**Hand-over note: visit to a packaging-machine builder**

They need a compact AC servo motor for the horizontal axes of a cartoning line: short index moves, quick returns and long steady runs. Today's motor is too weak for the next machine, and its mounting cannot grow. We plan 3,000 motors a year.

**Performance**
- 8 N m at standstill, 30 N m peak, 2.4 kW at 4000 rpm, in 40 °C air without a fan.
- Unloaded, rest to 4000 rpm within 12 ms. Cogging below 0.1 N m. No holding brake.
- Belt load at the middle of the shaft end, with thrust towards the motor: 701 N and 140 N at 4000 rpm, or 1100 N and 220 N at 1000 rpm. Bearing life 20,000 h at either.

**Fixed by the machine**
- Mounting plate: 95 mm centring bore, four M8 bolts on a 115 mm circle, 100 mm square space for the flange.
- Pulleys: 19 mm bore, 40 mm long, 6 mm key, M6 end screw.
- Cabinet drive on 380 to 480 V. It has a thermistor input and reads a sine-cosine encoder with RS-485, 7 to 12 V, absolute within one turn.
- Two screened cables arrive from behind with bare ends: power 11 mm and encoder 8 mm over the sheath.

**Room and surroundings**
- At most 400 mm behind the mounting face, cable entries included, and 100 mm above the shaft axis. At most 12.5 kg, since one fitter lifts it.
- The line is hosed down: IP65, with IP64 at the shaft.
- Fitters must be able to change the shaft seal and the encoder without taking the rotor out.

**Cost**
Works cost up to €450, new tooling up to €250,000.

We would build it as an ordinary motor works does, with winding, machining, presswork, sheet metal and assembly in house. Castings, forgings, mouldings, profiles, electronics and coatings come from regional suppliers.

The designer's answer:

## What the belt and the index moves ask

The belt pulls 20 mm in front of the mounting face. With bearing centres 21.5 and 268 mm behind that face, the front bearing carries 701 × (1 + 41.5/246.5) = 819 N, plus about 14 N of rotor weight. At 1000 rpm it carries 1299 N.

At the shaft's 19 mm shoulder, 1100 N × 20 mm gives 33 N/mm² of bending. Peak torque puts 30/0.0095 = 3160 N on the key. Over 26 mm of straight flank standing 2.5 mm proud, that is 49 N/mm². With a notch factor of 3, the bending and 22 N/mm² of peak shear make about 150, where plain C45 bears some 250 in reversed bending; under the key it yields near 300.

The 12 ms start decides the rotor's proportions, and the 100 mm flange decides its surroundings.

## A long, thin rotor

| Choice | Taken | Alternative | Why it loses |
|---|---|---|---|
| Rotor | surface magnets | squirrel cage | 8 N m needs 11.6 kPa of shear at the gap. An unventilated cage gives about 6, so the core grows to 340 mm and the motor to about 490 |
| Proportion | 50 mm bore, 176 mm core | 60 mm bore, 122 mm core | same torque volume, 1.44 times the inertia: 13.2 ms |
| Winding | 12 coils over three slots each | tooth coils, 12 slots | winding factor 0.866, so a third more copper loss for equal wire; shorter ends return only part |
| Front bearing | 6205 | 6204 | 13.5 kN gives (13.5/0.833)³ million turns, or 17,700 h at 4000 rpm |
| Housing | extruded | pressure die-cast | a planning figure of €80,000 for the die is €9 a motor over three years; a profile die costs under €1 |

Inertia is 2.9 (core) + 2.0 (magnets) + 1.2 (shaft) + 0.5 (rings and bandage) = 6.6 kg cm². At 30 N m the start takes 6.6e-4 × 419/30 = 9.2 ms.

## Torque from eight poles

Each phase has four coils of 22 turns. I assume a mean gap flux density of 0.52 T over a pole of 19.2 × 176 mm, which is 1.76 mWb. At 267 Hz, 88 turns then give about 307 V between phases, less than a 380 V supply; this allows for the 3 % lost by offsetting the magnet rows. That is 1.27 N m/A, so 8 N m needs 6.3 A; I rate the winding at 6.6 A to cover friction and iron loss. Two 0.8 mm wires carry that at 6.6 A/mm². Allowing for saturation, I rate the peak at 28 A.

With 24 slots and eight poles, cogging repeats every 15 degrees. The rotor is four packs. Each sheet has its poles 3.75 degrees beside the keying tongue, so turning every second pack over offsets neighbouring rows by 7.5 degrees. That cancels the main cogging wave with a single stamping.

At 4000 rpm each 12.5 g magnet pulls outward with 49 N. It is bonded, and a 0.3 mm glass bandage holds it as well, at a hoop stress of 5 N/mm². The running gap is 0.7 mm.

## Holding the core and letting the shaft grow

The core is 90.1 mm across in a 90 mm bore. The aluminium grows about 0.08 mm more than the steel between 20 and 105 °C, so 0.02 mm of grip remains; retaining compound holds the core where tolerances use that up: 30 N m shears it by only 0.013 N/mm². The front flange's spigot enters the same bore, which keeps stator and front bearing in line.

The front bearing is fixed. A circlip and a collar hold it on the shaft, and a screwed retainer holds it in the flange. The rear 6203 slides in its seat against a 100 N wave spring. Housing and shaft differ by up to 0.23 mm between the bearings when warm, and two fixed bearings would take that as thrust.

With inward thrust the spring relieves the front bearing. A 14.8 kN make of 6205 then lasts 23,400 h at 4000 rpm and 24,600 h at 1000 rpm. A 14.0 kN make gives 19,800 h, so the purchase specification must state 14.8; the parts list doesn't yet.

## Keeping the hose out

O-rings seal the three round joints, and sponge gaskets lie below and above the terminal box's base. A 24 × 37 × 7 lip seal is pressed in from the front, flush with the hub. Its shaft track is hardened and ground. A seal behind the bearing would need the motor opened for each change.

The encoder sits on a taper under a cover of its own. A thin spring arm stops its case from turning but lets it move axially.

## Bare cable ends in a small box

Panel connectors would force the customer to terminate his cables, so the motor has a terminal box. It stands at the rear end of the top, across the joint of housing and shield, with M20 and M16 glands facing back. The hood slides back along the cables for wiring, because its passages, at least 12.5 and 8.7 mm wide, clear both sheaths.

Phase and thermistor leads rise through a grommet in the housing. The encoder lead has its own in the rear shield. A board joins them to three plugs for the supply cables. The earth core goes straight to a screw in the cast base, so no plug can interrupt it.

## Materials and processes at 3,000 a year

| Piece | Material | Process and what it asks |
|---|---|---|
| Housing | 6063-T6 | extruded, sawn, bored from one end; constant section |
| Front flange | A356 | gravity die-cast, turned; its 10 mm plate is thick for a pressure die |
| Rear shield, cover, box base, hood | A380 | pressure die-cast; draft and thin walls |
| Shaft | C45 | turned, milled, seal track hardened, seats ground |
| Stator sheets, 503 | M270-35A | stamped, bonded; 0.35 mm limits iron loss at 267 Hz |
| Rotor sheets, 352 | M400-50A | stamped, bonded; 0.5 mm |
| Slot liners, wedges, phase papers | PET | film cut and formed; wedges sawn from profile |
| Balance rings | brass C360 | turned, drilled; non-magnetic |
| Retainer | C45 | laser-cut, zinc plated |
| Torque arm | 301 spring steel | laser-cut, formed |
| Gaskets | silicone sponge foam | die-cut |
| Connector board | FR4 | two copper layers |

Bearings, seals, magnets, encoder, plugs, glands and screws are bought.

## Building it, and opening it again

1. Stack and wind the stator, then shrink it into the heated housing.
2. Build, bandage and balance the rotor, and press on the rear bearing.
3. Fit the front bearing and retainer in the flange, press in the rotor, and fit the circlip from the front.
4. Slide this unit into the stator and screw down the flange.
5. Add spring, rear shield, encoder and cover.
6. Fit box base, board, wiring and hood. Press in the lip seal, then fit the key and labels.

For an encoder change, four cover screws, one central screw and two arm screws come out, and the lead unplugs. The 1:10 taper holds by itself, so the encoder's hollow shaft has an M10 thread behind the central screw. With the arm screws out and the central one undone two turns, an M10 × 25 screw presses on its head and pushes the encoder off. At a friction of 0.15 this takes (0.15 − 0.05)/(0.15 + 0.05), or half, of the force that seated the taper, and the central screw's thread has already carried all of that.

## Check against the brief

| Target | Verdict |
|---|---|
| 8 and 30 N m, 2.4 kW at 4000 rpm, 40 °C air | to be tested; I estimate 170 W of loss and a housing 65 K above the air |
| 12 ms start | to be tested on a 380 V supply; 9.2 ms if the full 30 N m holds up to 4000 rpm |
| Cogging below 0.1 N m | to be tested |
| 20,000 h at both load cases | rating life met by calculation, 23,400 h at worst, with the 14.8 kN bearing; grease life beside a housing at up to 105 °C to be worked out for a named high-temperature grease, then tested |
| 400 mm behind, 100 mm above the axis | met: 352 mm to the power gland's end, 86 mm |
| 12.5 kg | about 11 kg by estimate; weigh the first motor |
| Plate, pulley, drive and cable interfaces | met: 95 mm spigot, 9 mm holes on 115 mm, 19 × 40 mm shaft end with 6 mm key and M6, glands bored 12 and 9.6 mm, encoder and thermistors as asked, no brake; the 100 mm flange needs a minus-only casting tolerance |
| IP65, and IP64 at the shaft | to be tested |
| Seal and encoder changed with the rotor in place | met: with the key out, the seal comes out from the front, and an M10 screw pushes the encoder off its taper |
| €450 and €250,000 | not costed; the extruded housing, the single rotor stamping and the bought encoder serve it; quotes must be summed before release |

Weak spots still open:
- Thrust away from the motor adds to the spring and cuts front bearing life to about 17,000 h; ask the builder whether it occurs.
- The power plug is rated 29 A for a 28 A peak. Its derating at 95 °C must be checked.
- PET film has no reserve above the thermistors' 130 °C. Hot spots must be worked out; beyond that, a class F film is needed.
- The housing may reach 105 °C, too hot to touch, so it carries a warning sticker; the builder has yet to say if it needs a guard.
- The board, under the hood, may reach 95 °C, so the plugs of the motor's own leads are 105 °C types; supply plugs, encoder and the builder's cables still need ratings for such heat.

design.py (build123d, millimetres) builds the pieces and their assembly, and ends with product, the parts list, where each made piece names the folder of its shop programs. Its other words: bodies: what moves as one, the first standing still; joins: how the copies of a body hold; joints: a tree, each at 0 in the pose drawn; flexible: thin and springy; cables: drawn only; order: each copy with the way it comes from, and how far; show: about six seconds of the product at work; stands: false if it is held, hung or bolted down; mounted: what a wall, door or bench holds; part_of: the larger machine; in_place: wound, tied or threaded where it sits; carries: the load of its use; yearly: how many are made in a year; spec: the ratings, loads, sizes and flows of such a product; drives: what moves each axis; tools: tool points with their payload. Part 1 of 2:

FILE: design.py
"""Three-phase permanent-magnet servo motor: 100 mm flange, 8 N m, 4000 rpm, sine-cosine encoder, no brake."""

from collections import namedtuple
from functools import cache
from math import ceil, cos, radians, sin, tan

from build123d import *


# Round pieces lie along their own z, with y up; their stations run from the flange face (0) to the rear.

# Body
FRAME = 100
LENGTH = 328
SEAM = 279
RIB_W, NOTCH = 60, 38  # four ribs, with a slanted floor between each two
RIB_CUT, RIB_R = 3.5, 2.5
STOCK, POUR = 0.6, 1  # left for machining on the pressure die castings, and on the gravity-cast flange
LEAD_IN = 0.5
SLIP = 0.04  # off the diameter of spigots and bonded parts
TAP_DRILL = {3: 2.5, 4: 3.3, 6: 5, 10: 8.5, 16: 14.5, 20: 18.5}
PITCH = {3: 0.5, 4: 0.7, 6: 1, 10: 1.5, 16: 1.5, 20: 1.5}
CLEAR = {3: 3.4, 4: 4.5}
COUNTERBORE = 7.5
CORD, GROOVE_W, GROOVE_DEPTH = 1.5, 2.2, 1.15  # O-rings and their grooves

# Front flange; spigot 95 h6 and holes on 115 mate with an IEC 60072 FF115 face
FLANGE_T, FLANGE_CORNER, FLANGE_DRAFT = 10, 3, 2
SPIGOT_D, SPIGOT_H = 95, 3
MOUNT_PCD, MOUNT_D = 115, 9
RECESS_D, RECESS_FLOOR = 70, 6
NOSE_D, NOSE_FACE = 47, 3
FLANGE_SCREWS = [p for a in (-26, 26) for b in (-45, 45) for p in ((a, b), (b, a))]
FLANGE_SEAT = 4.2
PILOT_L = 7  # spigots into the housing
FRONT_HUB_D, RETAINER_PCD, RETAINER_T = 60, 63, 4
RETAINER_SIDE, RETAINER_R, RETAINER_BORE, RETAINER_TAP = 62, 10, 45, 10
CLAMP_GAP = 0.2  # the bearing stands proud of its hub, so that the retainer bears on the outer ring
SEAL_TRACK, SEAL_D, SEAL_W = 24, 37, 7  # lip seal to DIN 3760, pressed in from the front
SEAL_MOUTH = 27  # the opening of its metal cap, which lies flush with the hub's face
SEAL_END = NOSE_FACE + SEAL_W
CLIP_WAY, CLIP_ROOM, CLIP_ROOM_L = 35, 45, 2  # the spread circlip and the press sleeve pass behind the seal's seat

# Bearings: bore, outside, width, rim of the inner ring
FRONT_BEARING, FRONT_BEARING_AT = (25, 52, 15, 33.6), 14
REAR_BEARING, REAR_BEARING_AT = (17, 40, 12, 24.4), 262
FRONT_BEARING_END = FRONT_BEARING_AT + FRONT_BEARING[2]
FRONT_HUB_END = FRONT_BEARING_END - CLAMP_GAP
REAR_BEARING_END = REAR_BEARING_AT + REAR_BEARING[2]
WAVES, WAVE_GAP, WAVE_FREE, WAVE_T = 4, 2, 3.8, 0.36
WAVE_DRAWN = WAVE_GAP + 0.3

# Stator: 24 slots, 12 coils of 22 turns in star
SHEET, ROWS, ROW_L = 0.5, 4, 44
CORE_AT, CORE_L = 60, ROWS * ROW_L
CORE_END = CORE_AT + CORE_L
PER_ROW = round(ROW_L / SHEET)
SHEETS = ROWS * PER_ROW
STATOR_SHEET = 0.35  # thinner than the rotor's, for the iron loss at 267 Hz
STATOR_SHEETS, STATOR_PACK = round(CORE_L / STATOR_SHEET), 42  # bonded in packs, which are stacked
STATOR_D, STATOR_BORE, REAR_BORE = 90, 50, 88
STATOR_SHRINK = 0.1  # the housing grows 0.08 more than the core at full load
SLOTS, COILS, COIL_SPAN = 24, 12, 45
SLOT_HALF = 180 / SLOTS
TOOTH_W, SLOT_MOUTH, SLOT_TOP, SLOT_CENTRE = 3.4, 2, 26, 35.5
SLOT_R = SLOT_CENTRE * sin(radians(SLOT_HALF)) - TOOTH_W / 2
LINER_T, LINER_CUFF = 0.25, 3.5
WEDGE_T, PAPER_T = 0.5, 0.35  # wedges and phase papers
SLOT_PLAY = 0.04  # liners and wedges slide in; the resin fills it
LINING = SLOT_PLAY + LINER_T
WEDGE_CENTRE, WEDGE_END = 27.2, SLOT_TOP + 3.5  # the wedge is a U that lies on the tooth tips, with its legs inside the liner's
WEDGE_R = WEDGE_CENTRE * sin(radians(SLOT_HALF)) - TOOTH_W / 2 - LINING - SLOT_PLAY
LONG_END = (29.8, 38.4, 15.5, 21)  # end turns: inner and outer radius, near and far side from the core
BENT_END = (39, 42.8, LINER_CUFF, 14.5)
END_TURN_R, STRIP_ARC = 1.6, 38
LACE_T, LACE_ARC = 0.3, 2.5
TAPE_T, TAPE_W = 0.4, 17
PTC, PTC_R, PTC_ANGLES = (8, 3, 2), 32, (60, 120, 180)
PTC_SLEEVE_T, PTC_SLEEVE_L = 0.5, 12
SPLICE_D, SPLICE_L, SPLICE_R, SPLICE_ANGLE = 5.4, 12, 36, 329  # the star point
CRIMP_D, CRIMP_L, CRIMP_WALL = 4.4, 8, 0.4

# Housing
HOUSING_L = SEAM - FLANGE_T
HOUSING_SHOULDER, RELIEF_L, MOUTH = CORE_END - FLANGE_T, 2.5, 0.8  # the stator's stop, its relief, and the O-rings' lead-in

# Rotor: eight poles, neighbouring rows offset against cogging
POLES, ROW_OFFSET = 8, 7.5
POLE_AXIS = ROW_OFFSET / 2
ROTOR_D, ROTOR_SEAT = 42, 28
MAGNET_T, MAGNET_EDGE, MAGNET_ARC = 3, 1, 41.5
POLE_RIB_W, POLE_RIB_H = 1, 0.7
VENT_D, VENT_PCD = 4, 35
CORE_KEY_W, CORE_KEY_DEPTH = 4, 2
TONGUE_W, TONGUE_TIP = CORE_KEY_W - 0.1, ROTOR_SEAT / 2 - CORE_KEY_DEPTH + 0.3
RING_D, RING_T, RING_HOLE, RING_HOLES, RING_PCD = ROTOR_D + 2 * MAGNET_T, 5, 3, 12, 39
RING_SEAT = ROTOR_SEAT + 1  # the front ring's own seat: it passes the core's with play
SHRINK = 0.06
BANDAGE_T, BANDAGE_LAP = 0.3, 3

# Shaft; its end is DIN 748 19 j6 x 40 with a DIN 332 M6 centre and a DIN 6885 A key
END_D, END_L, END_TAP = 19, 40, 16
KEY_W, KEY_L, KEY_DEPTH = 6, 32, 3.5
KEYWAY_W = KEY_W - 0.02  # N9
SEAL_CONE, SEAL_CONE_ANGLE = 21.5, 20  # the seal's lead-in to DIN 3760
SEAL_CONE_L, TRACK_END = (SEAL_TRACK - SEAL_CONE) / 2 / tan(radians(SEAL_CONE_ANGLE)), SEAL_END + 0.2
CLIP_GROOVE, CLIP_GROOVE_W, CLIP_T = 23.9, 1.3, 1.2  # DIN 471
COLLAR_D, COLLAR_END = 32, CORE_AT - RING_T
SEAT_END, NECK_D = CORE_END + RING_T + 2, 22
STUB_D, STUB_AT = 14, REAR_BEARING_END + 1
TAPER_AT, TAPER_L, TAPER_D, TAPER_TIP = 281, 10, 10, 9  # 1:10 for the encoder
TAPER_END, TAPER_TAP = TAPER_AT + TAPER_L, 10
BEARING_FIT, FLOATING_FIT = 0.01, 0.02  # k5 on the shaft, G6 in the rear shield
END_CENTRE, TAPER_CENTRE = 8, 5.5  # 60 degree centres

# Rear shield and cover
COVER_T, COVER_R, COVER_PILOT, COVER_INSET = 4, 1.2, 6, 0.5
PRY_W, PRY_H, PRY_FLOOR = 8, 1.5, 46  # a notch at each side for a screwdriver's blade
SHIELD_L, SHIELD_DRAFT = LENGTH - COVER_T - SEAM, 0.7
SHIELD_FLOOR, SHIELD_WEB, CHAMBER_D = 1, 4, 87.2
REAR_HUB_D, REAR_HOLE = 48, 18
SHIELD_SCREWS = [(a, b) for a in (-44, 44) for b in (-22, 22)]
COVER_SCREWS = [(a, b) for a in (-21.5, 21.5) for b in (-43.5, 43.5)]
SHIELD_CORES = [(a, b) for a in (-20.8, 20.8) for b in (-44, 44)]  # blind holes that lighten the ribs
SHIELD_SEAT, COVER_TAP, HOUSING_TAP, COUNTERSINK = 15, 9.5, 12.5, 9
HUB_FACE, SPRING_FLOOR = REAR_BEARING_AT - 1 - SEAM, REAR_BEARING_END + WAVE_GAP - SEAM

# Encoder and its torque arm
ENCODER_D, ENCODER_AT, ENCODER_L, ENCODER_PCD, ENCODER_SEAT = 50, 287, 32, 40, 299
ENCODER_SOCKET = (10, 5.5, 29)  # width, length, height above the axis
JACK_D, JACK_AT, JACK_END = 10, ENCODER_SEAT + 3, ENCODER_AT + ENCODER_L - 1  # the hollow shaft's thread, to push it off the taper
ARM_T, ARM_D, ARM_BORE, ARM_W, ARM_BEND = 0.2, 48, 32, 14, 1.2
ARM_DROP = ENCODER_AT - SEAM - SHIELD_FLOOR
ARM_LEG, ARM_SCREW, ARM_TIP, ARM_SLOT = 32, 37.5, 40.5, 7

# Terminal box; places are from its middle, x across and y to the rear
BOX_W, BOX_L, BOX_R, BOX_AT, BOX_DRAFT = 54, 86, 4, 274, 2
GASKET_T, GASKET_GAP, GASKET_W = 1.5, 1, 52
HOOD_GASKET = (0.1, 3.2)  # its outer and inner edge from the box's side
LIP, LIP_H = (3.3, 4.6), 2.6  # likewise the base's lip, which locates that gasket and pilots the hood
BASE_H, BASE_FLOOR = 6, 2.5
STOP_D, FOOT_D, FOOT_HOLE = 7, 6, 7  # bare pads above and below the base, which set the gaskets' squeeze and carry the earth
HOOD_H, HOOD_WALL, HOOD_SKIN, HOOD_EAR, HOOD_EDGE = 26, 3, 2.2, 3.5, 2.5  # the skin is that of roof, slope and pockets
HOOD_CREASE, HOOD_SLOPE, HOOD_BROW = 13, 18, 10
POCKET_W, POCKET_L, POCKET_R = 8.2, 9.5, 3.4
HOOD_SCREWS = [(a * (BOX_W / 2 - BOX_R), b * (BOX_L / 2 - BOX_R)) for a in (-1, 1) for b in (-1, 1)]
COLLAR_W, COLLAR_H, COLLAR_T, COLLAR_CUT, COLLAR_DRAFT = 59, 28, 13, (8.5, 5.5), 1.5
COLLAR_BEVEL = (2, 4)  # across and along, on the front edges of its sides
COLLAR_FACE = BOX_L / 2 + COLLAR_T
POWER_GLAND, SIGNAL_GLAND = (20, -10.5), (16, 13.5)  # EN 60423 thread and place
GLAND_THREAD, GLAND_TAP, GLAND_DRILL = 6, 8.3, 10.6
PASSAGES = [(13, -9.7), (9.2, 11.7)]  # bore and place; they pass the sheaths, so the hood slides back along its cables for wiring
LEAD_HOLE, ENCODER_HOLE = (-5, -20.5), (7, 30)
BUSH_D, BUSH_GRIP, BUSH_RIM, BUSH_RIM_H, WINDOW_D = 12, 0.5, 14, 4, 15
LEAD_BUSH, ENCODER_BUSH = (10, 6), (3.2, 9)  # bore and length
BASE_FRONT_SCREWS, BASE_REAR_SCREWS = [(-17, -13), (17, -13)], [(-14.5, 17.5), (14.5, 17.5)]
BASE_SCREWS, BASE_TAP, BASE_SINK = BASE_FRONT_SCREWS + BASE_REAR_SCREWS, 5.6, 6.8  # sunk, to keep 4 from the live pins
EARTH, EARTH_H, EARTH_TAP, LUG_T, WASHER_T = (7, 10), 13, 8.5, 0.8, 0.5  # the supply's earth terminal
LUG_BARREL = (5.5, 4.5, 2.2)  # distance from the screw, length, radius

# Connector board
BOARD_W, BOARD_FRONT, BOARD_REAR, BOARD_T, BOARD_H = 46, -30, 4.5, 1.6, 9
BOARD_NOTCH = (-14, 1.5, -16.5)  # left, right and rear edge of the way for the leads
BOARD_TONGUE = (-14, -2, 34)  # likewise of the tongue to its third screw, beyond the power plug's travel
BOARD_SCREWS, BOARD_POSTS, BOARD_HOLE = [(-19, -25.5), (19, -25.5), (-8, 30)], [(-17.5, 1.5), (17.5, 1.5)], 3.2
# Connector families: pitch along and between the rows, body past the end pins, behind and before the pins, height, pin, drill;
# the plug's length before its header (0 if it stands on it) and its height
Family = namedtuple("Family", "pitch spacing end back front height pin drill plug_l plug_h")
SL_HP = Family(7.62, 0, 3.6, 2, 9.8, 8.4, 1, 1.4, 15.5, 18.3)
DMC = Family(3.5, 2.5, 2.15, 2.6, 7.4, 10.8, 0.8, 1.2, 15.5, 13.3)
DMC_FINE = Family(2.54, 2.54, 1.8, 2, 5.1, 7.8, 0.6, 0.9, 10.8, 10.5)
MICRO_LATCH = Family(2, 0, 2, 1.5, 2.15, 6, 0.5, 0.8, 0, 8)
MILLI_GRID = Family(2, 2, 2.3, 3.15, 3.15, 6.4, 0.5, 0.8, 0, 8.8)
# Headers: family, pins in a row, middle of the pins, turn. The three for the machine's cables face the glands, side by side
HEADERS = {
    "J1": (SL_HP, 3, (-9, -9), 0),  # phases of the power cable
    "J2": (DMC, 2, (6.5, -26.5), 0),  # PTC and brake pairs of the power cable
    "J3": (DMC_FINE, 4, (17.3, -6), 0),  # encoder cable
    "J5": (MICRO_LATCH, 2, (13.7, -26.5), 90),  # PTC leads
    "J6": (MILLI_GRID, 4, (17.3, -14), 0),  # encoder lead
}
LEAD_PAD_Y, LEAD_PAD_HOLE = -13.5, 2  # J4: the winding's leads are soldered in before the pins of J1

# Labels
LABEL_L, LABEL_H, LABEL_R, LABEL_AT, LABEL_T = 60, 34, 1, 248.5, 0.2
WARNING_D, WARNING_AT = 25, 23.5
STICKER_D, STICKER_AT = 14, (304, -18)

UP = (Align.CENTER, Align.CENTER, Align.MIN)
DOWN = (Align.CENTER, Align.CENTER, Align.MAX)
CUT = Mode.SUBTRACT
PARTING = Plane.XY.offset(-STOCK)


def polar(r, angle):
    """The point at radius r, so many degrees from the top."""
    return -r * sin(radians(angle)), r * cos(radians(angle))


def circle_of(pcd, count, first=0):
    return [polar(pcd / 2, first + k * 360 / count) for k in range(count)]


MOUNT_HOLES = circle_of(MOUNT_PCD, 4, 45)
RETAINER_SCREWS = circle_of(RETAINER_PCD, 4, 45)
ENCODER_SCREWS = circle_of(ENCODER_PCD, 4, 45)
ARM_SCREWS = [(-ARM_SCREW, 0), (ARM_SCREW, 0)]


# Sketches and features that several pieces share

def half_section(points, rounds=()):
    """A half section (radius, z) to revolve about z; rounds pairs a radius with the corners that get it."""
    with BuildSketch(Plane.XZ) as section:
        with BuildLine():
            Polyline(*points, close=True)
        make_face()
        for radius, corners in rounds:
            fillet([section.vertices().sort_by_distance((*corner, 0))[0] for corner in corners], radius)
    return section.sketch


def body_corners():
    half, rib = FRAME / 2, RIB_W / 2
    quarter = [(half, rib - RIB_CUT), (half - RIB_CUT, rib), (NOTCH, rib), (rib, NOTCH), (rib, half - RIB_CUT), (rib - RIB_CUT, half)]
    half_turn = quarter + [(-y, x) for x, y in quarter]
    return half_turn + [(-x, -y) for x, y in half_turn]


def body_outline(inset=0):
    with BuildSketch() as outline:
        Polygon(*body_corners(), align=None)
        fillet(outline.vertices(), RIB_R)
        if inset:
            offset(amount=-inset)
    return outline.sketch


def holes(plane, places, d, depth):
    with Locations(plane), Locations(*places):
        Cylinder(d / 2, depth, align=DOWN, mode=CUT)


def tapped_holes(plane, places, size, depth):
    holes(plane, places, size, depth)
    holes(plane, places, TAP_DRILL[size], depth + 2 * PITCH[size])


def countersinks(plane, places, d):
    with Locations(plane), Locations(*places):
        Cone(1, d / 2, d / 2 - 1, align=DOWN, mode=CUT)


def bosses(plane, places, d, height, draft=2.5, mode=Mode.ADD):
    """Drafted round bosses, or cored holes, d across at their free end."""
    with Locations(plane), Locations(*places):
        Cone(d / 2 + height * tan(radians(draft)), d / 2, height, align=UP, mode=mode)


def facing_front(z):
    return Plane((0, 0, z), x_dir=(1, 0, 0), z_dir=(0, 0, -1))


def on_top(station=0):
    """The top of the body for a piece that begins at that station; places on it are those of the terminal box."""
    return Plane((0, FRAME / 2, BOX_AT - station), x_dir=(-1, 0, 0), z_dir=(0, 1, 0))


def pilot_outline(d, face, length, way):
    """A spigot from its free end, over its lead-in, to the joint face."""
    r, end = (d - SLIP) / 2, face + way * length
    return [(r - 5, end), (r - LEAD_IN, end), (r, end - way * LEAD_IN), (r, face)]


def pilot_groove(d, length):
    """A spigot's O-ring groove: root diameter, distance from the joint face, width."""
    return d - 2 * GROOVE_DEPTH, groove_at(length) - GROOVE_W / 2, GROOVE_W


def pilot_cut(d, face, length, way):
    """The room round a finished spigot and its joint face."""
    inner, end, lead, foot = pilot_outline(d, face, length, way)
    root, near, width = pilot_groove(d, length)
    groove = [(r, face + way * z) for r, z in ((foot[0], near + width), (root / 2, near + width), (root / 2, near), (foot[0], near))]
    return half_section([inner, end, lead, *groove, foot, (FRAME, face), (FRAME, inner[1] + way), (inner[0], inner[1] + way)])


def groove_at(length):
    return length / 2 - LEAD_IN


# Body

@cache
def front_flange_casting():
    back, hub_end, pilot_end, front = FLANGE_T + POUR, FRONT_HUB_END + POUR, FLANGE_T + PILOT_L + POUR, -SPIGOT_H - POUR
    spigot, recess, nose, pilot, hub = SPIGOT_D / 2 + POUR, RECESS_D / 2, NOSE_D / 2, STATOR_D / 2 + POUR, FRONT_HUB_D / 2
    seat, hole = (d / 2 - POUR for d in (FRONT_BEARING[1], CLIP_WAY))
    nose_edge, nose_root, floor_edge = (nose - 0.3, NOSE_FACE), (nose, RECESS_FLOOR), (recess - 0.6, RECESS_FLOOR)
    web = [(pilot - 5.3, back), (hub + 0.7, back)]
    steps = [(seat - 0.6, FRONT_BEARING_AT + POUR), (hole, FRONT_BEARING_AT + POUR)]
    with BuildPart() as flange:
        with BuildSketch(facing_front(back)) as plate:
            Rectangle(FRAME, FRAME)
            chamfer(plate.vertices(), FLANGE_CORNER)
        extrude(amount=back + POUR, taper=FLANGE_DRAFT)
        holes(Plane.XY.offset(back), [(0, 0)], STATOR_D - 2, back + POUR)
        revolve(half_section([(hole - 0.5, NOSE_FACE), nose_edge, nose_root, floor_edge, (recess + 0.05, front), (spigot - 0.1, front), (spigot + 0.1, -POUR),
                              (pilot + 0.2, back), (pilot - 0.1, pilot_end), (pilot - 5, pilot_end), *web, (hub, hub_end), (seat + 0.3, hub_end), *steps],
                             [(1, [nose_edge, nose_root, steps[0]]), (2, [floor_edge, *web])]), Axis.Z)
        bosses(Plane.XY.offset(FLANGE_T), RETAINER_SCREWS, 8, hub_end - FLANGE_T, draft=2)
        with BuildSketch(Plane.XY.offset(FLANGE_T)):
            with PolarLocations(36, 8):
                Rectangle(14, 4)
        extrude(amount=PILOT_L - 0.5, taper=3)
    return flange.part


def front_bore():
    """The flange's bores, from the bearing's mouth to the hub's face."""
    seat, clip, way = (d / 2 for d in (FRONT_BEARING[1], CLIP_ROOM, CLIP_WAY))
    floor = FRONT_BEARING_AT - CLIP_ROOM_L
    return [(seat + LEAD_IN, FRONT_HUB_END), (seat, FRONT_HUB_END - LEAD_IN), (seat, FRONT_BEARING_AT), (clip, FRONT_BEARING_AT),
            (clip, floor), (way, floor), (way, NOSE_FACE - 1)]


def seal_seat():
    seat = SEAL_D / 2
    return [(seat + LEAD_IN, NOSE_FACE), (seat, NOSE_FACE + 2 * LEAD_IN), (seat, SEAL_END)]


def make_front_flange():
    spigot = SPIGOT_D / 2
    with BuildPart() as flange:
        add(front_flange_casting())
        revolve(half_section([(FRAME, 0), (spigot, 0), (spigot, LEAD_IN - SPIGOT_H), (spigot - LEAD_IN, -SPIGOT_H), (0, -SPIGOT_H),
                              (0, -SPIGOT_H - 1), (FRAME, -SPIGOT_H - 1)]), Axis.Z, mode=CUT)
        revolve(pilot_cut(STATOR_D, FLANGE_T, PILOT_L, 1), Axis.Z, mode=CUT)
        revolve(half_section([(FRAME, FRONT_HUB_END), *front_bore(), (0, NOSE_FACE - 1), (0, FRONT_HUB_END + 2 * POUR),
                              (FRAME, FRONT_HUB_END + 2 * POUR)]), Axis.Z, mode=CUT)
        revolve(half_section([(0, NOSE_FACE), *seal_seat(), (0, SEAL_END)]), Axis.Z, mode=CUT)
        holes(facing_front(0), MOUNT_HOLES, MOUNT_D, FLANGE_T)
        holes(facing_front(0), FLANGE_SCREWS, CLEAR[4], FLANGE_T)
        holes(facing_front(0), FLANGE_SCREWS, COUNTERBORE, FLANGE_SEAT)
        tapped_holes(Plane.XY.offset(FRONT_HUB_END), RETAINER_SCREWS, 4, RETAINER_TAP)
    return flange.part


def housing_bore():
    """From the front mouth along the stator's seat, through a relief, over its shoulder to the rear register."""
    front, rear = STATOR_D / 2, REAR_BORE / 2
    return [(front + MOUTH, 0), (front, MOUTH), (front, HOUSING_SHOULDER - RELIEF_L), (front + 0.4, HOUSING_SHOULDER - 1),
            (front + 0.4, HOUSING_SHOULDER), (rear, HOUSING_SHOULDER), (rear, HOUSING_L - MOUTH)]


def make_housing():
    with BuildPart() as housing:
        extrude(body_outline(), HOUSING_L)
        revolve(half_section([(0, 0), *housing_bore(), (REAR_BORE / 2 + MOUTH, HOUSING_L), (0, HOUSING_L)]), Axis.Z, mode=CUT)
        tapped_holes(facing_front(0), FLANGE_SCREWS, 4, HOUSING_TAP)
        tapped_holes(Plane.XY.offset(HOUSING_L), SHIELD_SCREWS, 4, HOUSING_TAP)
        holes(on_top(FLANGE_T), [LEAD_HOLE], BUSH_D, 12)
        tapped_holes(on_top(FLANGE_T), BASE_FRONT_SCREWS, 3, BASE_TAP)
    return housing.part


@cache
def rear_shield_casting():
    length, pilot_end, web = SHIELD_L + STOCK, -PILOT_L - STOCK, SHIELD_FLOOR - SHIELD_WEB
    pilot, hub, seat, hole, mouth = REAR_BORE / 2 + STOCK, REAR_HUB_D / 2, REAR_BEARING[1] / 2 - STOCK, REAR_HOLE / 2, CHAMBER_D / 2
    with BuildPart() as shield:
        extrude(PARTING * body_outline(), length + STOCK)
        draft(shield.faces().filter_by(Plane.XY, reverse=True), PARTING, SHIELD_DRAFT)
        with BuildSketch(PARTING):
            with Locations((0, FRAME / 2 - 1)):
                Rectangle(RIB_W - 2 * RIB_CUT - 1, 3.7)
        extrude(amount=length + STOCK, taper=SHIELD_DRAFT)
        holes(Plane.XY, [(0, 0)], REAR_BORE - 2, 1)
        roots = [(40.3, web), (hub + 0.6, web)]
        revolve(half_section([
            (hole + 0.3, SHIELD_FLOOR), (hole, SPRING_FLOOR - STOCK), (seat - 0.3, SPRING_FLOOR - STOCK), (seat + 0.3, HUB_FACE - STOCK),
            (hub, HUB_FACE - STOCK), *roots[::-1], (40.6, pilot_end), (pilot - 0.1, pilot_end), (pilot + 0.2, -STOCK), (pilot, SHIELD_FLOOR),
        ], [(1.5, roots)]), Axis.Z)
        holes(Plane.XY.offset(SHIELD_FLOOR), [(0, 0)], REAR_HOLE, SHIELD_WEB + 1)
        floor_edge = (mouth - 1, SHIELD_FLOOR)
        revolve(half_section([(0, SHIELD_FLOOR), floor_edge, (mouth, length), (0, length)], [(1.5, [floor_edge])]), Axis.Z, mode=CUT)
        revolve(half_section([(0, SPRING_FLOOR - STOCK), (hole, SPRING_FLOOR - STOCK), (hole + 0.3, SHIELD_FLOOR), (0, SHIELD_FLOOR)]), Axis.Z, mode=CUT)
        with BuildSketch(facing_front(web + 1)):
            with PolarLocations(32, 6):
                Rectangle(20, 3)
        extrude(amount=4.5, taper=3)
        bosses(facing_front(web + 1), ARM_SCREWS, 7, 4.8, draft=3)
        bosses(PARTING, SHIELD_CORES, 5.4, 31.6, draft=1.4, mode=CUT)
        bosses(facing_front(length), COVER_SCREWS, 2.5, 10, draft=1.5, mode=CUT)
        bosses(PARTING, SHIELD_SCREWS, 3.4, SHIELD_SEAT - 1.5, draft=1.5, mode=CUT)
        bosses(facing_front(length), SHIELD_SCREWS, COUNTERBORE - 1.9, SHIELD_L - SHIELD_SEAT, draft=1.4, mode=CUT)
    return shield.part


def rear_bearing_seat():
    seat = (REAR_BEARING[1] + FLOATING_FIT) / 2
    return [(seat + LEAD_IN, HUB_FACE), (seat, HUB_FACE + LEAD_IN), (seat, SPRING_FLOOR)]


def cover_register():
    r = REAR_BORE / 2
    return [(r + MOUTH, SHIELD_L), (r, SHIELD_L - MOUTH), (r, SHIELD_L - PILOT_L)]


def make_rear_shield():
    with BuildPart() as shield:
        add(rear_shield_casting())
        revolve(pilot_cut(REAR_BORE, 0, PILOT_L, -1), Axis.Z, mode=CUT)
        revolve(half_section([(FRAME, HUB_FACE), *rear_bearing_seat(), (0, SPRING_FLOOR), (0, HUB_FACE - 1), (FRAME, HUB_FACE - 1)]),
                Axis.Z, mode=CUT)
        revolve(half_section([(FRAME, SHIELD_L), *cover_register(), (0, SHIELD_L - PILOT_L), (0, SHIELD_L + 1), (FRAME, SHIELD_L + 1)]),
                Axis.Z, mode=CUT)
        with Locations(on_top(SEAM)):
            Box(FRAME, 2 * FRAME, 2, align=UP, mode=CUT)
        holes(Plane.XY.offset(SHIELD_L), SHIELD_SCREWS, CLEAR[4], SHIELD_L)
        holes(Plane.XY.offset(SHIELD_L), SHIELD_SCREWS, COUNTERBORE, SHIELD_L - SHIELD_SEAT)
        tapped_holes(Plane.XY.offset(SHIELD_L), COVER_SCREWS, 4, COVER_TAP)
        holes(Plane.XY.offset(SHIELD_FLOOR), ARM_SCREWS, 3, PILOT_L + 2)
        holes(on_top(SEAM), [ENCODER_HOLE], BUSH_D, 12)
        holes(on_top(SEAM), BASE_REAR_SCREWS, 3, 12)
    return shield.part


def pry_notches():
    with BuildPart() as notches:
        with BuildSketch(PARTING):
            with PolarLocations(PRY_FLOOR, 2):
                RectangleRounded(PRY_W, PRY_W + 1, 1.5, align=(Align.MIN, Align.CENTER))
        extrude(amount=PRY_H + STOCK, taper=10)
    return notches.part


@cache
def rear_cover_casting():
    pilot, pilot_end = REAR_BORE / 2 + STOCK, -COVER_PILOT - STOCK
    with BuildPart() as cover:
        extrude(PARTING * body_outline(COVER_INSET), COVER_T + STOCK)
        draft(cover.faces().filter_by(Plane.XY, reverse=True), PARTING, FLANGE_DRAFT)
        fillet(cover.edges().group_by(Axis.Z)[-1], COVER_R)
        revolve(half_section([(0, -STOCK), (0, pilot_end), (pilot - 0.1, pilot_end), (pilot + 0.2, -STOCK)]), Axis.Z)
        root = (40.1, 1)
        revolve(half_section([(0, pilot_end), (40.6, pilot_end), root, (0, 1)], [(1.5, [root])]), Axis.Z, mode=CUT)
        add(pry_notches(), mode=CUT)
    return cover.part


def make_rear_cover():
    with BuildPart() as cover:
        add(rear_cover_casting())
        revolve(pilot_cut(REAR_BORE, 0, COVER_PILOT, -1), Axis.Z, mode=CUT)
        holes(Plane.XY.offset(COVER_T), COVER_SCREWS, CLEAR[4], COVER_T)
        countersinks(Plane.XY.offset(COVER_T), COVER_SCREWS, COUNTERSINK)
    return cover.part


def make_bearing_retainer():
    with BuildPart() as retainer:
        with BuildSketch():
            RectangleRounded(RETAINER_SIDE, RETAINER_SIDE, RETAINER_R)
            Circle(RETAINER_BORE / 2, mode=CUT)
            with Locations(*RETAINER_SCREWS):
                Circle(CLEAR[4] / 2, mode=CUT)
        extrude(amount=RETAINER_T)
    return retainer.part


# Stator

def slot_width(y, inset=0):
    """Half the width of a slot between parallel teeth."""
    return y * tan(radians(SLOT_HALF)) - (TOOTH_W / 2 + inset) / cos(radians(SLOT_HALF))


def slot_outline(top, inset=0):
    r = SLOT_R - inset
    x, y = r * cos(radians(SLOT_HALF)), SLOT_CENTRE - r * sin(radians(SLOT_HALF))
    with BuildSketch() as slot:
        with BuildLine():
            Polyline((x, y), (slot_width(top, inset), top), (-slot_width(top, inset), top), (-x, y))
            ThreePointArc((-x, y), (0, SLOT_CENTRE + r), (x, y))
        make_face()
    return slot.sketch


def make_stator_lamination():
    slot = slot_outline(SLOT_TOP)
    with BuildPart() as lamination:
        with BuildSketch():
            Circle((STATOR_D + STATOR_SHRINK) / 2)
            Circle(STATOR_BORE / 2, mode=CUT)
            with PolarLocations(0, SLOTS, SLOT_HALF):
                add(slot, mode=CUT)
                Rectangle(SLOT_MOUTH, SLOT_TOP, align=(Align.CENTER, Align.MIN), mode=CUT)
        extrude(amount=STATOR_SHEET)
    return lamination.part


def make_slot_liner():
    with BuildPart() as liner:
        extrude(slot_outline(SLOT_TOP + SLOT_PLAY, SLOT_PLAY), CORE_L + 2 * LINER_CUFF, dir=(0, 0, 1))
        extrude(slot_outline(SLOT_TOP, LINING), CORE_L + 2 * LINER_CUFF, dir=(0, 0, 1), mode=CUT)
    return liner.part


def wedge_outline(end, inset=0):
    """The lined slot from the tooth tips to the end of the wedge's legs."""
    r = WEDGE_R - inset
    x, y, tip = r * cos(radians(SLOT_HALF)), WEDGE_CENTRE - r * sin(radians(SLOT_HALF)), slot_width(end, LINING + SLOT_PLAY + inset)
    with BuildSketch() as outline:
        with BuildLine():
            Polyline((x, y), (tip, end), (-tip, end), (-x, y))
            ThreePointArc((-x, y), (0, WEDGE_CENTRE - r), (x, y))
        make_face()
    return outline.sketch


def wedge_section():
    with BuildSketch() as section:
        add(wedge_outline(WEDGE_END))
        add(wedge_outline(WEDGE_END, WEDGE_T), mode=CUT)
    return section.sketch


def make_slot_wedge():
    with BuildPart() as wedge:
        extrude(wedge_section(), CORE_L + 2 * LINER_CUFF, dir=(0, 0, 1))
    return wedge.part


def coil(end_turns):
    """One coil as a bundle, about its middle: two sides in their slots, and end turns that are pressed outward, clear of the wedges."""
    inner, outer, near, far = end_turns
    half, arc = CORE_L / 2, COIL_SPAN + 9.4
    sides = slot_outline(WEDGE_END + SLOT_PLAY, LINING), wedge_outline(WEDGE_END + SLOT_PLAY, WEDGE_T + SLOT_PLAY)
    with BuildPart() as bundle:
        with BuildSketch():
            with PolarLocations(0, 2, -COIL_SPAN / 2, COIL_SPAN, endpoint=True):
                add(sides)
        extrude(amount=half + far - 2, dir=(0, 0, 1))
        with BuildSketch(Plane.XZ.rotated((0, 0, 90 - arc / 2))):
            with Locations(((inner + outer) / 2, half + (near + far) / 2)):
                RectangleRounded(outer - inner, far - near, END_TURN_R)
        revolve(axis=Axis.Z, revolution_arc=arc)
        if inner > SLOT_CENTRE:
            for angle in (-COIL_SPAN / 2, COIL_SPAN / 2):
                with BuildSketch(Plane.YZ.rotated((0, 0, angle))):
                    with Locations(((LONG_END[0] + outer - 0.6) / 2, half + (near + far) / 2)):
                        RectangleRounded(outer - LONG_END[0] - 0.6, far - near - 0.6, 2.5)
                extrude(amount=2.1, both=True)
        mirror(about=Plane.XY)
    return bundle.part


def make_long_coil():
    return coil(LONG_END)


def make_bent_coil():
    return coil(BENT_END)


def make_phase_strip():
    """Lines a bent end turn where the sides of the two other phases cross it."""
    inner, _, near, far = BENT_END
    with BuildPart() as strip:
        with BuildSketch(Plane.XZ.rotated((0, 0, 90 - STRIP_ARC / 2))):
            with Locations((inner, near)):
                Rectangle(PAPER_T, far - near, align=(Align.MAX, Align.MIN))
        revolve(axis=Axis.Z, revolution_arc=STRIP_ARC)
    return strip.part


def make_phase_ring():
    """Lies between the two planes of end turns; the long coils' sides pass through its notches."""
    slot = slot_outline(SLOT_TOP)
    with BuildPart() as ring:
        with BuildSketch():
            Circle(BENT_END[1])
            Circle(LONG_END[0], mode=CUT)
            for side in (-1, 1):
                with PolarLocations(0, COILS // 2, side * COIL_SPAN / 2):
                    add(slot, mode=CUT)
        extrude(amount=PAPER_T)
    return ring.part


def make_lacing():
    """One stitch, over a tooth and round both planes of end turns; the thread from stitch to stitch is left out."""
    (inner, waist, _, top), (bend, outer, near, far) = LONG_END, BENT_END
    crown = [(waist, top), (inner, top)]
    with BuildPart() as stitch:
        with BuildSketch(Plane.XZ.rotated((0, 0, 90 - LACE_ARC / 2))) as loop:
            Polygon((inner, far), (bend - PAPER_T, near), (outer, near), (outer, far + PAPER_T), *crown, align=None)
            fillet([loop.vertices().sort_by_distance((*corner, 0))[0] for corner in (*crown, (outer, near))], END_TURN_R)
            bundle = loop.face()
            offset(amount=LACE_T)
            add(bundle, mode=CUT)
        revolve(axis=Axis.Z, revolution_arc=LACE_ARC)
    return stitch.part


def make_coil_tape():
    """Insulates the outer end turns from the housing, from the core's face to beyond their far side."""
    with BuildPart() as tape:
        with BuildSketch():
            Circle(BENT_END[1] + LACE_T + TAPE_T)
            Circle(BENT_END[1] + LACE_T, mode=CUT)
        extrude(amount=TAPE_W)
    return tape.part


def ptc_outline(wall=0):
    with BuildSketch(Plane.YZ) as outline:
        with Locations((0, PTC_SLEEVE_T + PTC[2] / 2)):
            RectangleRounded(PTC[1] + 2 * wall, PTC[2] + 2 * wall, 0.6 + wall)
    return outline.sketch


def make_ptc_sensor():
    with BuildPart() as bead:
        extrude(ptc_outline(), PTC[0] / 2, both=True)
    return bead.part


def make_ptc_sleeve():
    """The second insulation between a bead and its coil."""
    with BuildPart() as sleeve:
        extrude(ptc_outline(PTC_SLEEVE_T), PTC_SLEEVE_L / 2, both=True)
        extrude(ptc_outline(), PTC_SLEEVE_L / 2, both=True, mode=CUT)
    return sleeve.part


SPLICE_MOUTH = Plane((-SPLICE_L / 2, 0, SPLICE_D / 2), z_dir=(-1, 0, 0))
CRIMP_MOUTH = SPLICE_MOUTH.offset(1 + CRIMP_L - SPLICE_L)


def make_splice_cap():
    """It lies on its side on the coil ends."""
    with BuildPart() as cap:
        with BuildSketch(Plane.YZ):
            with Locations((0, SPLICE_D / 2)):
                Circle(SPLICE_D / 2)
                Rectangle(SPLICE_D / 2, SPLICE_D)
        extrude(amount=SPLICE_L / 2, both=True)
        holes(SPLICE_MOUTH, [(0, 0)], CRIMP_D, SPLICE_L - 1)
    return cap.part


def make_star_splice():
    with BuildPart() as crimp:
        with Locations(CRIMP_MOUTH):
            Cylinder(CRIMP_D / 2, CRIMP_L, align=DOWN)
        holes(CRIMP_MOUTH, [(0, 0)], CRIMP_D - 2 * CRIMP_WALL, CRIMP_L - CRIMP_WALL)
    return crimp.part


# Rotor

def shaft_outline():
    end, track, front, collar, ring, seat, neck, rear, stub = (d / 2 for d in (
        END_D, SEAL_TRACK, FRONT_BEARING[0] + BEARING_FIT, COLLAR_D, RING_SEAT, ROTOR_SEAT, NECK_D, REAR_BEARING[0] + BEARING_FIT, STUB_D))
    c = LEAD_IN
    front_end = [(end - 1, -END_L), (end, 1 - END_L), (end, 0), (SEAL_CONE / 2, 0), (track, SEAL_CONE_L), (track, TRACK_END),
                 (front, TRACK_END + 0.8), (front, FRONT_BEARING_END), (collar - c, FRONT_BEARING_END), (collar, FRONT_BEARING_END + c)]
    rear_end = [(collar, COLLAR_END), (ring, COLLAR_END), (ring, CORE_AT - 2 * c), (seat, CORE_AT), (seat, SEAT_END - 2 * c),
                (seat - c, SEAT_END), (neck, SEAT_END),
                (neck, REAR_BEARING_AT - c), (neck - c, REAR_BEARING_AT), (rear, REAR_BEARING_AT), (rear, STUB_AT - c), (rear - c, STUB_AT),
                (stub, STUB_AT), (stub, TAPER_AT - 1), (TAPER_D / 2, TAPER_AT - 1), (TAPER_D / 2, TAPER_AT), (TAPER_TIP / 2, TAPER_END)]
    return front_end, rear_end


def make_shaft():
    front_end, rear_end = shaft_outline()
    with BuildPart() as shaft:
        revolve(half_section([(0, -END_L), *front_end, *rear_end, (0, TAPER_END)]), Axis.Z)
        with BuildSketch(Plane.XY.offset(FRONT_BEARING_AT - CLIP_GROOVE_W)):
            Circle(COLLAR_D / 2)
            Circle(CLIP_GROOVE / 2, mode=CUT)
        extrude(amount=CLIP_GROOVE_W, mode=CUT)
        with BuildSketch(Plane.ZX.offset(END_D / 2 - KEY_DEPTH)):
            with Locations((-END_L / 2, 0)):
                SlotOverall(KEY_L, KEYWAY_W)
        extrude(amount=KEY_W, mode=CUT)
        with BuildSketch(Plane.ZX.offset(ROTOR_SEAT / 2 - CORE_KEY_DEPTH)):
            SlotCenterPoint(((CORE_AT + SEAT_END) / 2, 0), (CORE_AT, 0), CORE_KEY_W)
        extrude(amount=CORE_KEY_W, mode=CUT)
        tapped_holes(facing_front(-END_L), [(0, 0)], 6, END_TAP + 1)
        tapped_holes(Plane.XY.offset(TAPER_END), [(0, 0)], 4, TAPER_TAP)
        for face, d in ((facing_front(-END_L), END_CENTRE), (Plane.XY.offset(TAPER_END), TAPER_CENTRE)):
            with Locations(face):
                Cone(1, d / 2, (d / 2 - 1) / tan(radians(30)), align=DOWN, mode=CUT)
    return shaft.part


def make_rotor_lamination():
    """The poles stand half the row offset beside the tongue, so that a pack that is turned over is skewed."""
    with BuildPart() as lamination:
        with BuildSketch():
            Circle(ROTOR_D / 2)
            with PolarLocations(ROTOR_D / 2, POLES, POLE_AXIS + 180 / POLES):
                Rectangle(2 * POLE_RIB_H, POLE_RIB_W)
            with Locations(*circle_of(VENT_PCD, POLES, POLE_AXIS)):
                Circle(VENT_D / 2, mode=CUT)
            Circle((ROTOR_SEAT + SLIP) / 2, mode=CUT)
            with Locations((0, TONGUE_TIP)):
                Rectangle(TONGUE_W, CORE_KEY_DEPTH, align=(Align.CENTER, Align.MIN))
        extrude(amount=SHEET)
    return lamination.part


def make_magnet():
    r, half = ROTOR_D / 2, MAGNET_ARC / 2
    with BuildPart() as magnet:
        with BuildSketch():
            with BuildLine():
                ThreePointArc(polar(r, -half), (0, r), polar(r, half))
                Line(polar(r, half), polar(r + MAGNET_EDGE, half))
                ThreePointArc(polar(r + MAGNET_EDGE, half), (0, r + MAGNET_T), polar(r + MAGNET_EDGE, -half))
                Line(polar(r + MAGNET_EDGE, -half), polar(r, -half))
            make_face()
        extrude(amount=ROW_L, dir=(0, 0, 1))
    return magnet.part


def balance_ring(seat):
    with BuildPart() as ring:
        with BuildSketch():
            Circle(RING_D / 2)
            Circle((seat - SHRINK) / 2, mode=CUT)
        extrude(amount=RING_T)
        chamfer(ring.edges().filter_by(GeomType.CIRCLE), LEAD_IN)
        holes(Plane.XY.offset(RING_T), circle_of(RING_PCD, RING_HOLES), RING_HOLE, RING_T)
    return ring.part


def make_front_balance_ring():
    return balance_ring(RING_SEAT)


def make_balance_ring():
    return balance_ring(ROTOR_SEAT)


def make_bandage():
    with BuildPart() as bandage:
        with BuildSketch():
            Circle(RING_D / 2 + BANDAGE_T)
            Circle(RING_D / 2, mode=CUT)
        extrude(amount=CORE_L + 2 * BANDAGE_LAP)
    return bandage.part


def make_key():
    with BuildPart() as key:
        with BuildSketch(Plane.ZX):
            SlotOverall(KEY_L, KEY_W)
        extrude(amount=KEY_W)
        chamfer(key.edges().group_by(Axis.Y)[0] + key.edges().group_by(Axis.Y)[-1], 0.25)
    return key.part


# Bearings and seals

def bearing_ring(bore, outside, width, rim, inner):
    """One ring of a deep-groove bearing; the outer one carries the balls' track, which runs in the inner one's groove."""
    pitch, ball = (bore + outside) / 4, (outside - bore) * 0.145
    with BuildPart() as ring:
        with BuildSketch():
            Circle((rim if inner else outside) / 2)
            Circle((bore if inner else rim + 0.5) / 2, mode=CUT)
        extrude(amount=width)
        chamfer(ring.edges().filter_by(GeomType.CIRCLE).group_by(SortBy.RADIUS)[0 if inner else -1], LEAD_IN)
        with Locations((0, 0, width / 2)):
            Torus(pitch, ball + 0.03 * inner, mode=CUT if inner else Mode.ADD)
    return ring.part


def make_front_bearing_inner():
    return bearing_ring(*FRONT_BEARING, inner=True)


def make_front_bearing_outer():
    return bearing_ring(*FRONT_BEARING, inner=False)


def make_rear_bearing_inner():
    return bearing_ring(*REAR_BEARING, inner=True)


def make_rear_bearing_outer():
    return bearing_ring(*REAR_BEARING, inner=False)


def make_circlip():
    with BuildPart() as clip:
        with BuildSketch():
            with Locations((0, -0.6)):
                Circle(CLIP_GROOVE / 2 + 2.4)
            with Locations((0, 13.5)):
                RectangleRounded(10, 4.6, 1.8)
            Circle(CLIP_GROOVE / 2, mode=CUT)
            Rectangle(1.5, CLIP_GROOVE, align=(Align.CENTER, Align.MIN), mode=CUT)
            with Locations((-2.9, 13.8), (2.9, 13.8)):
                Circle(1, mode=CUT)
        extrude(amount=CLIP_T)
    return clip.part


def make_wave_spring():
    """As fitted: its crests are drawn a little into the bearing and the shield that they press on."""
    rise = (WAVE_DRAWN - WAVE_T) / 2
    rims = [Edge.make_spline([Vector(*polar(r, a), rise * (1 + cos(radians(WAVES * a)))) for a in range(0, 360, 9)], periodic=True)
            for r in (16.5, 19.7)]
    with BuildPart() as spring:
        add(Solid.extrude(Face.make_surface_from_curves(*rims), (0, 0, WAVE_T)))
    return spring.part


def make_shaft_seal():
    """Its sealing lip faces outward, behind the metal cap; a dust lip holds the grease between the two."""
    outer, track, mouth, w = SEAL_D / 2 + 0.1, SEAL_TRACK / 2, SEAL_MOUTH / 2, SEAL_W
    lip, cap = track - 0.2, 0.6
    with BuildPart() as seal:
        revolve(half_section([(mouth, 0), (outer, 0), (outer, w - 0.7), (outer - 0.7, w), (track, w), (track, w - 0.4), (lip + 1.2, w - 1.6),
                              (lip + 0.9, w - 2.6), (lip, 2.6), (lip + 0.9, 1.4), (lip + 2, 1.4), (lip + 2.4, w - 1.6), (outer - 1.3, w - 1.6),
                              (outer - 1.3, cap), (mouth, cap)]), Axis.Z)
    return seal.part


def o_ring(bore):
    with BuildPart() as ring:
        Torus((bore + CORD) / 2, CORD / 2)
    return ring.part


def make_front_o_ring():
    return o_ring(STATOR_D - 2 * CORD)


def make_rear_o_ring():
    return o_ring(REAR_BORE - 2 * CORD)


# Connectors

def socket(mouth, width, thick, depth):
    """A keyed pocket behind the plane mouth, with a window for the plug's latch."""
    with Locations(mouth):
        Box(width, thick, depth, align=DOWN, mode=CUT)
        with Locations((0, thick / 2, -depth / 2)):
            Box(2.4, 2.4, 1.6, mode=CUT)
        with Locations((width / 2 - 0.4, -thick / 2 + 0.4, 0)):
            Box(0.8, 0.8, depth, align=DOWN)


def plug_nose(mouth, width, thick, depth):
    with Locations(mouth):
        Box(width - 0.1, thick - 0.1, depth - 0.2, align=DOWN)
        with Locations((width / 2 - 0.45, -thick / 2 + 0.45, 0)):
            Box(0.9, 0.9, depth, align=DOWN, mode=CUT)
    with BuildSketch(Plane(mouth.origin, x_dir=mouth.y_dir, z_dir=mouth.x_dir)) as latch:
        with Locations((thick / 2, -depth / 2)):
            Polygon((-0.2, -0.7), (0, -0.7), (0.35, 0.4), (0.35, 0.75), (-0.2, 0.75), align=None)
    extrude(latch.sketch, 1, both=True)


def pin_row(family, count, y=0):
    return [((k - (count - 1) / 2) * family.pitch, y) for k in range(count)]


def pin_rows(family, count):
    return [pin for y in sorted({-family.spacing / 2, family.spacing / 2}) for pin in pin_row(family, count, y)]


def header_width(family, count):
    return (count - 1) * family.pitch + 2 * family.end


def header_pocket(family, count):
    """The pocket of a header, which opens to the side or upward."""
    width, length = header_width(family, count), family.front + family.back
    if family.plug_l:
        return Plane((0, family.front, family.height / 2), x_dir=(-1, 0, 0), z_dir=(0, 1, 0)), width - 1.6, family.height - 2, 0.7 * length
    return Plane((0, (family.front - family.back) / 2, family.height)), width - 1, length - 1, family.height - 1.5


def wire_entries(family, count):
    """The planes on which the wires go into a plug, the upper tier first."""
    if not family.plug_l:
        return [Plane((x, y + (family.front - family.back) / 2, family.plug_h)) for x, y in pin_rows(family, count)]
    return [Plane((x, family.front + family.plug_l, tier * family.plug_h), z_dir=(0, 1, 0))
            for tier in ((0.7, 0.3) if family.spacing else (0.4,)) for x, _ in pin_row(family, count)]


def header(name):
    family, count, *_ = HEADERS[name]
    with BuildPart() as part:
        with Locations((0, (family.front - family.back) / 2)):
            Box(header_width(family, count), family.front + family.back, family.height, align=UP)
        socket(*header_pocket(family, count))
        with Locations(*pin_rows(family, count)):
            Cylinder(family.pin / 2, 3.2, align=DOWN)
    return part.part


def plug(name):
    family, count, *_ = HEADERS[name]
    width, middle = header_width(family, count) - 0.6, family.front + family.plug_l / 2
    with BuildPart() as part:
        if family.plug_l:
            with Locations((0, middle, 0.2)):
                Box(width, family.plug_l, family.plug_h - 0.2, align=UP)
            chamfer(part.edges().filter_by(Axis.X).group_by(Axis.Z)[-1], 1.2)
        else:
            with Locations((0, (family.front - family.back) / 2, family.height)):
                Box(width, family.front + family.back, family.plug_h - family.height, align=UP)
        with Locations(*wire_entries(family, count)):
            Cylinder(min(0.375 * family.pitch, 2), 4 if family.plug_l else 1, align=DOWN, mode=CUT)
        if family is SL_HP:
            holes(Plane((0, middle, family.plug_h)), pin_row(family, count), 4, 3)
        plug_nose(*header_pocket(family, count))
    return part.part


def make_power_header():
    return header("J1")


def make_power_plug():
    return plug("J1")


def make_sensor_header():
    return header("J2")


def make_sensor_plug():
    return plug("J2")


def make_feedback_header():
    return header("J3")


def make_feedback_plug():
    return plug("J3")


def make_ptc_header():
    return header("J5")


def make_ptc_plug():
    return plug("J5")


def make_encoder_header():
    return header("J6")


def make_encoder_plug():
    return plug("J6")


def header_place(name):
    _, _, (x, y), turn = HEADERS[name]
    return Location((x, y, 0), (0, 0, turn))


def header_pins(name):
    return [tuple((header_place(name) * Location(p)).position)[:2] for p in pin_rows(*HEADERS[name][:2])]


LEAD_PADS = [(x, LEAD_PAD_Y) for x, _ in header_pins("J1")]


def board_outline():
    half, (left, right, back), (first, second, tip) = BOARD_W / 2, BOARD_NOTCH, BOARD_TONGUE
    with BuildSketch() as outline:
        Polygon((-half, BOARD_FRONT), (left, BOARD_FRONT), (left, back), (right, back), (right, BOARD_FRONT), (half, BOARD_FRONT),
                (half, BOARD_REAR), (second, BOARD_REAR), (second, tip), (first, tip), (first, BOARD_REAR), (-half, BOARD_REAR), align=None)
        fillet(outline.vertices(), 1)
    return outline.sketch


def make_connector_board():
    top = Plane.XY.offset(BOARD_T)
    with BuildPart() as board:
        extrude(board_outline(), BOARD_T)
        holes(top, BOARD_SCREWS, BOARD_HOLE, BOARD_T)
        holes(top, LEAD_PADS, LEAD_PAD_HOLE, BOARD_T)
        for name, (family, *_) in HEADERS.items():
            holes(top, header_pins(name), family.drill, BOARD_T)
    return board.part


# Encoder

ENCODER_MOUTH = Plane((-ENCODER_HOLE[0], ENCODER_SOCKET[2], BOX_AT + ENCODER_HOLE[1] - ENCODER_AT), x_dir=(-1, 0, 0), z_dir=(0, 1, 0))
ENCODER_POCKET = (ENCODER_MOUTH, ENCODER_SOCKET[0] - 1.6, ENCODER_SOCKET[1] - 1.6, 4.5)


def make_encoder_case():
    with BuildPart() as case:
        Cylinder(ENCODER_D / 2, ENCODER_L, align=UP)
        chamfer(case.edges().filter_by(GeomType.CIRCLE), 1)
        with Locations(ENCODER_MOUTH):
            Box(*ENCODER_SOCKET[:2], 9, align=DOWN)
        socket(*ENCODER_POCKET)
        holes(Plane.XY.offset(ENCODER_L), [(0, 0)], STUB_D + 0.1, ENCODER_L)
        holes(facing_front(0), ENCODER_SCREWS, 3, 7)
    return case.part

def make_encoder_shaft():
    r, jack, drill = STUB_D / 2, JACK_D / 2, TAP_DRILL[JACK_D] / 2
    with BuildPart() as shaft:
        revolve(half_section([(TAPER_D / 2, TAPER_AT), (r - LEAD_IN, TAPER_AT), (r, TAPER_AT + LEAD_IN), (r, JACK_END),
                              (jack, JACK_END), (jack, JACK_AT), (drill, JACK_AT), (drill, ENCODER_SEAT),
                              (CLEAR[4] / 2, ENCODER_SEAT), (CLEAR[4] / 2, TAPER_END + 1), (TAPER_TIP / 2, TAPER_END + 1),
                              (TAPER_TIP / 2, TAPER_END)]), Axis.Z)
    return shaft.part


def make_encoder_lead_plug():
    with BuildPart() as part:
        with Locations(ENCODER_MOUTH):
            Box(ENCODER_SOCKET[0] - 1.2, ENCODER_SOCKET[1] - 1, 2.5, align=UP)
        plug_nose(*ENCODER_POCKET)
    return part.part


def make_torque_arm():
    """Stiff in torsion; it gives 0.4 each way along the axis, for tolerances and the housing's growth."""
    t, low = ARM_T, -ARM_DROP
    with BuildPart() as arm:
        with BuildSketch(Plane.XZ) as side:
            Polygon((0, 0), (0, -t), (ARM_LEG, -t), (ARM_LEG, low), (ARM_TIP, low), (ARM_TIP, low + t), (ARM_LEG + t, low + t), (ARM_LEG + t, 0),
                    align=None)
            corner = lambda x, z: side.vertices().sort_by_distance((x, z, 0))[0]
            fillet([corner(ARM_LEG, -t), corner(ARM_LEG + t, low + t)], ARM_BEND)
            fillet([corner(ARM_LEG + t, 0), corner(ARM_LEG, low)], ARM_BEND + t)
            mirror(about=Plane.YZ)
        extrude(amount=ARM_W / 2, both=True)
        Cylinder(ARM_D / 2, t, align=DOWN)
        holes(Plane.XY, [(0, 0)], ARM_BORE, t)
        holes(Plane.XY, ENCODER_SCREWS, CLEAR[3], t)
        with BuildSketch(Plane.XY.offset(low)):
            with Locations(*ARM_SCREWS):
                SlotOverall(ARM_SLOT, CLEAR[3], rotation=90)
        extrude(amount=t, mode=CUT)
    return arm.part


# Terminal box

def room_corners(wall):
    """The inside of the box in plan, a wall in from its sides and from the four screw pockets: x, y and corner radius."""
    w, l = BOX_W / 2 - wall, BOX_L / 2 - wall
    quarter = [(w, l - POCKET_L, 1.5), (w - POCKET_W, l - POCKET_L, POCKET_R + min(wall, HOOD_GASKET[1])), (w - POCKET_W, l, 1.5)]
    half = quarter + [(-x, y, r) for x, y, r in reversed(quarter)]
    return half + [(-x, -y, r) for x, y, r in half]


def box_room(wall):
    with BuildSketch() as room:
        Polygon(*(corner[:2] for corner in room_corners(wall)), align=None)
        for x, y, radius in room_corners(wall):
            fillet(room.vertices().sort_by_distance((x, y, 0))[0], radius)
    return room.sketch


def drafted_room(wall, start, end):
    """That outline from one height to another, narrowing by 3 degrees."""
    with BuildPart() as room:
        extrude(Plane.XY.offset(start) * box_room(wall), end - start)
        draft(room.faces().filter_by(Plane.XY, reverse=True), Plane.XY.offset(start), 3 if end > start else -3)
    return room.part


@cache
def box_base_casting():
    floor = Plane.XY.offset(BASE_FLOOR)
    with BuildPart() as base:
        with BuildSketch():
            RectangleRounded(BOX_W, BOX_L, BOX_R)
        extrude(amount=BASE_H, taper=BOX_DRAFT)
        add(drafted_room(LIP[0], BASE_H, BASE_H + LIP_H))
        add(drafted_room(LIP[1], BASE_H + LIP_H, BASE_FLOOR), mode=CUT)
        fillet(base.edges().filter_by_position(Axis.Z, BASE_FLOOR - 0.1, BASE_FLOOR + 0.1), 0.8)
        bosses(Plane.XY.offset(BASE_H), HOOD_SCREWS, STOP_D, GASKET_GAP, draft=5)
        bosses(facing_front(0), [(x, -y) for x, y in BASE_SCREWS], FOOT_D, GASKET_GAP, draft=5)
        bosses(floor, BOARD_SCREWS[2:], 6.5, BOARD_H - BASE_FLOOR)
        bosses(floor, BOARD_POSTS, 3.5, BOARD_H - BASE_FLOOR)
        bosses(floor, [EARTH], 8, EARTH_H - BASE_FLOOR, draft=2)
        with BuildSketch(floor):
            with Locations(BOARD_SCREWS[1]):
                Polygon((4.4, 3.5), (-3.5, 3.5), (-3.5, -7), (0.5, -4.6), (4.4, -3.7), align=None)
            mirror(about=Plane.YZ)
        extrude(amount=BOARD_H - BASE_FLOOR, taper=3)
        bosses(facing_front(BASE_H), [(x, -y) for x, y in (LEAD_HOLE, ENCODER_HOLE)], WINDOW_D, BASE_H, draft=3, mode=CUT)
    return base.part


def make_box_base():
    with BuildPart() as base:
        add(box_base_casting())
        holes(Plane.XY.offset(BASE_FLOOR), BASE_SCREWS, CLEAR[3], BASE_FLOOR + GASKET_GAP)
        countersinks(Plane.XY.offset(BASE_FLOOR), BASE_SCREWS, BASE_SINK)
        holes(Plane.XY.offset(BASE_H + GASKET_GAP), HOOD_SCREWS, 4, BASE_H + GASKET_GAP)
        holes(Plane.XY.offset(BOARD_H), BOARD_SCREWS, 3, BOARD_H)
        tapped_holes(Plane.XY.offset(EARTH_H), [EARTH], 4, EARTH_TAP)
    return base.part


def hood_body(wall=0, skin=0):
    """The hood's drafted block with its sloping front, or the room inside its walls and skin."""
    lean = tan(radians(BOX_DRAFT))
    crease, brow = Vector(0, -BOX_L / 2 + HOOD_CREASE * lean, HOOD_CREASE), Vector(0, HOOD_SLOPE - BOX_L / 2, HOOD_H)
    outward = Vector(1, 0, 0).cross(brow - crease).normalized()
    with BuildPart() as body:
        with BuildSketch():
            with Locations((0, -BOX_L / 2 + wall)):
                Rectangle(BOX_W - 2 * wall, BOX_L + (-2 * wall if wall else 5), align=(Align.CENTER, Align.MIN))
        extrude(amount=HOOD_H - skin, taper=BOX_DRAFT)
        split(bisect_by=Plane(crease - outward * skin, z_dir=outward), keep=Keep.BOTTOM)
        across = lambda point: body.edges().filter_by(Axis.X).sort_by_distance(point)[0]
        fillet(across(brow), HOOD_BROW - skin)
        fillet(across(crease), 4 - skin / 2)
        sides = [e for e in body.edges() if e.center().Z > 1 and abs(e.center().X) > 1 and e.center().Y < BOX_L / 2 - 5]
        fillet(sides, HOOD_EDGE if not wall else 1)
    return body.part


def pocket_tool(wall, floor):
    """The four corner pockets for the hood's screws, grown by a wall and drafted down to a floor."""
    size, high = 30, HOOD_H + 1
    grow = (high - HOOD_EAR) * tan(radians(BOX_DRAFT)) + wall
    with BuildPart() as pockets:
        with BuildSketch(Plane.XY.offset(high)):
            with GridLocations(BOX_W + size - 2 * POCKET_W, BOX_L + size - 2 * POCKET_L, 2, 2):
                RectangleRounded(size + 2 * grow, size + 2 * grow, POCKET_R + grow)
        extrude(amount=floor - high, taper=BOX_DRAFT)
    return pockets.part


def on_collar():
    return Plane((0, COLLAR_FACE, COLLAR_H / 2), x_dir=(1, 0, 0), z_dir=(0, 1, 0))


COLLAR_BACK = Plane((0, BOX_L / 2, 0), x_dir=(1, 0, 0), z_dir=(0, cos(radians(BOX_DRAFT)), -sin(radians(BOX_DRAFT))))
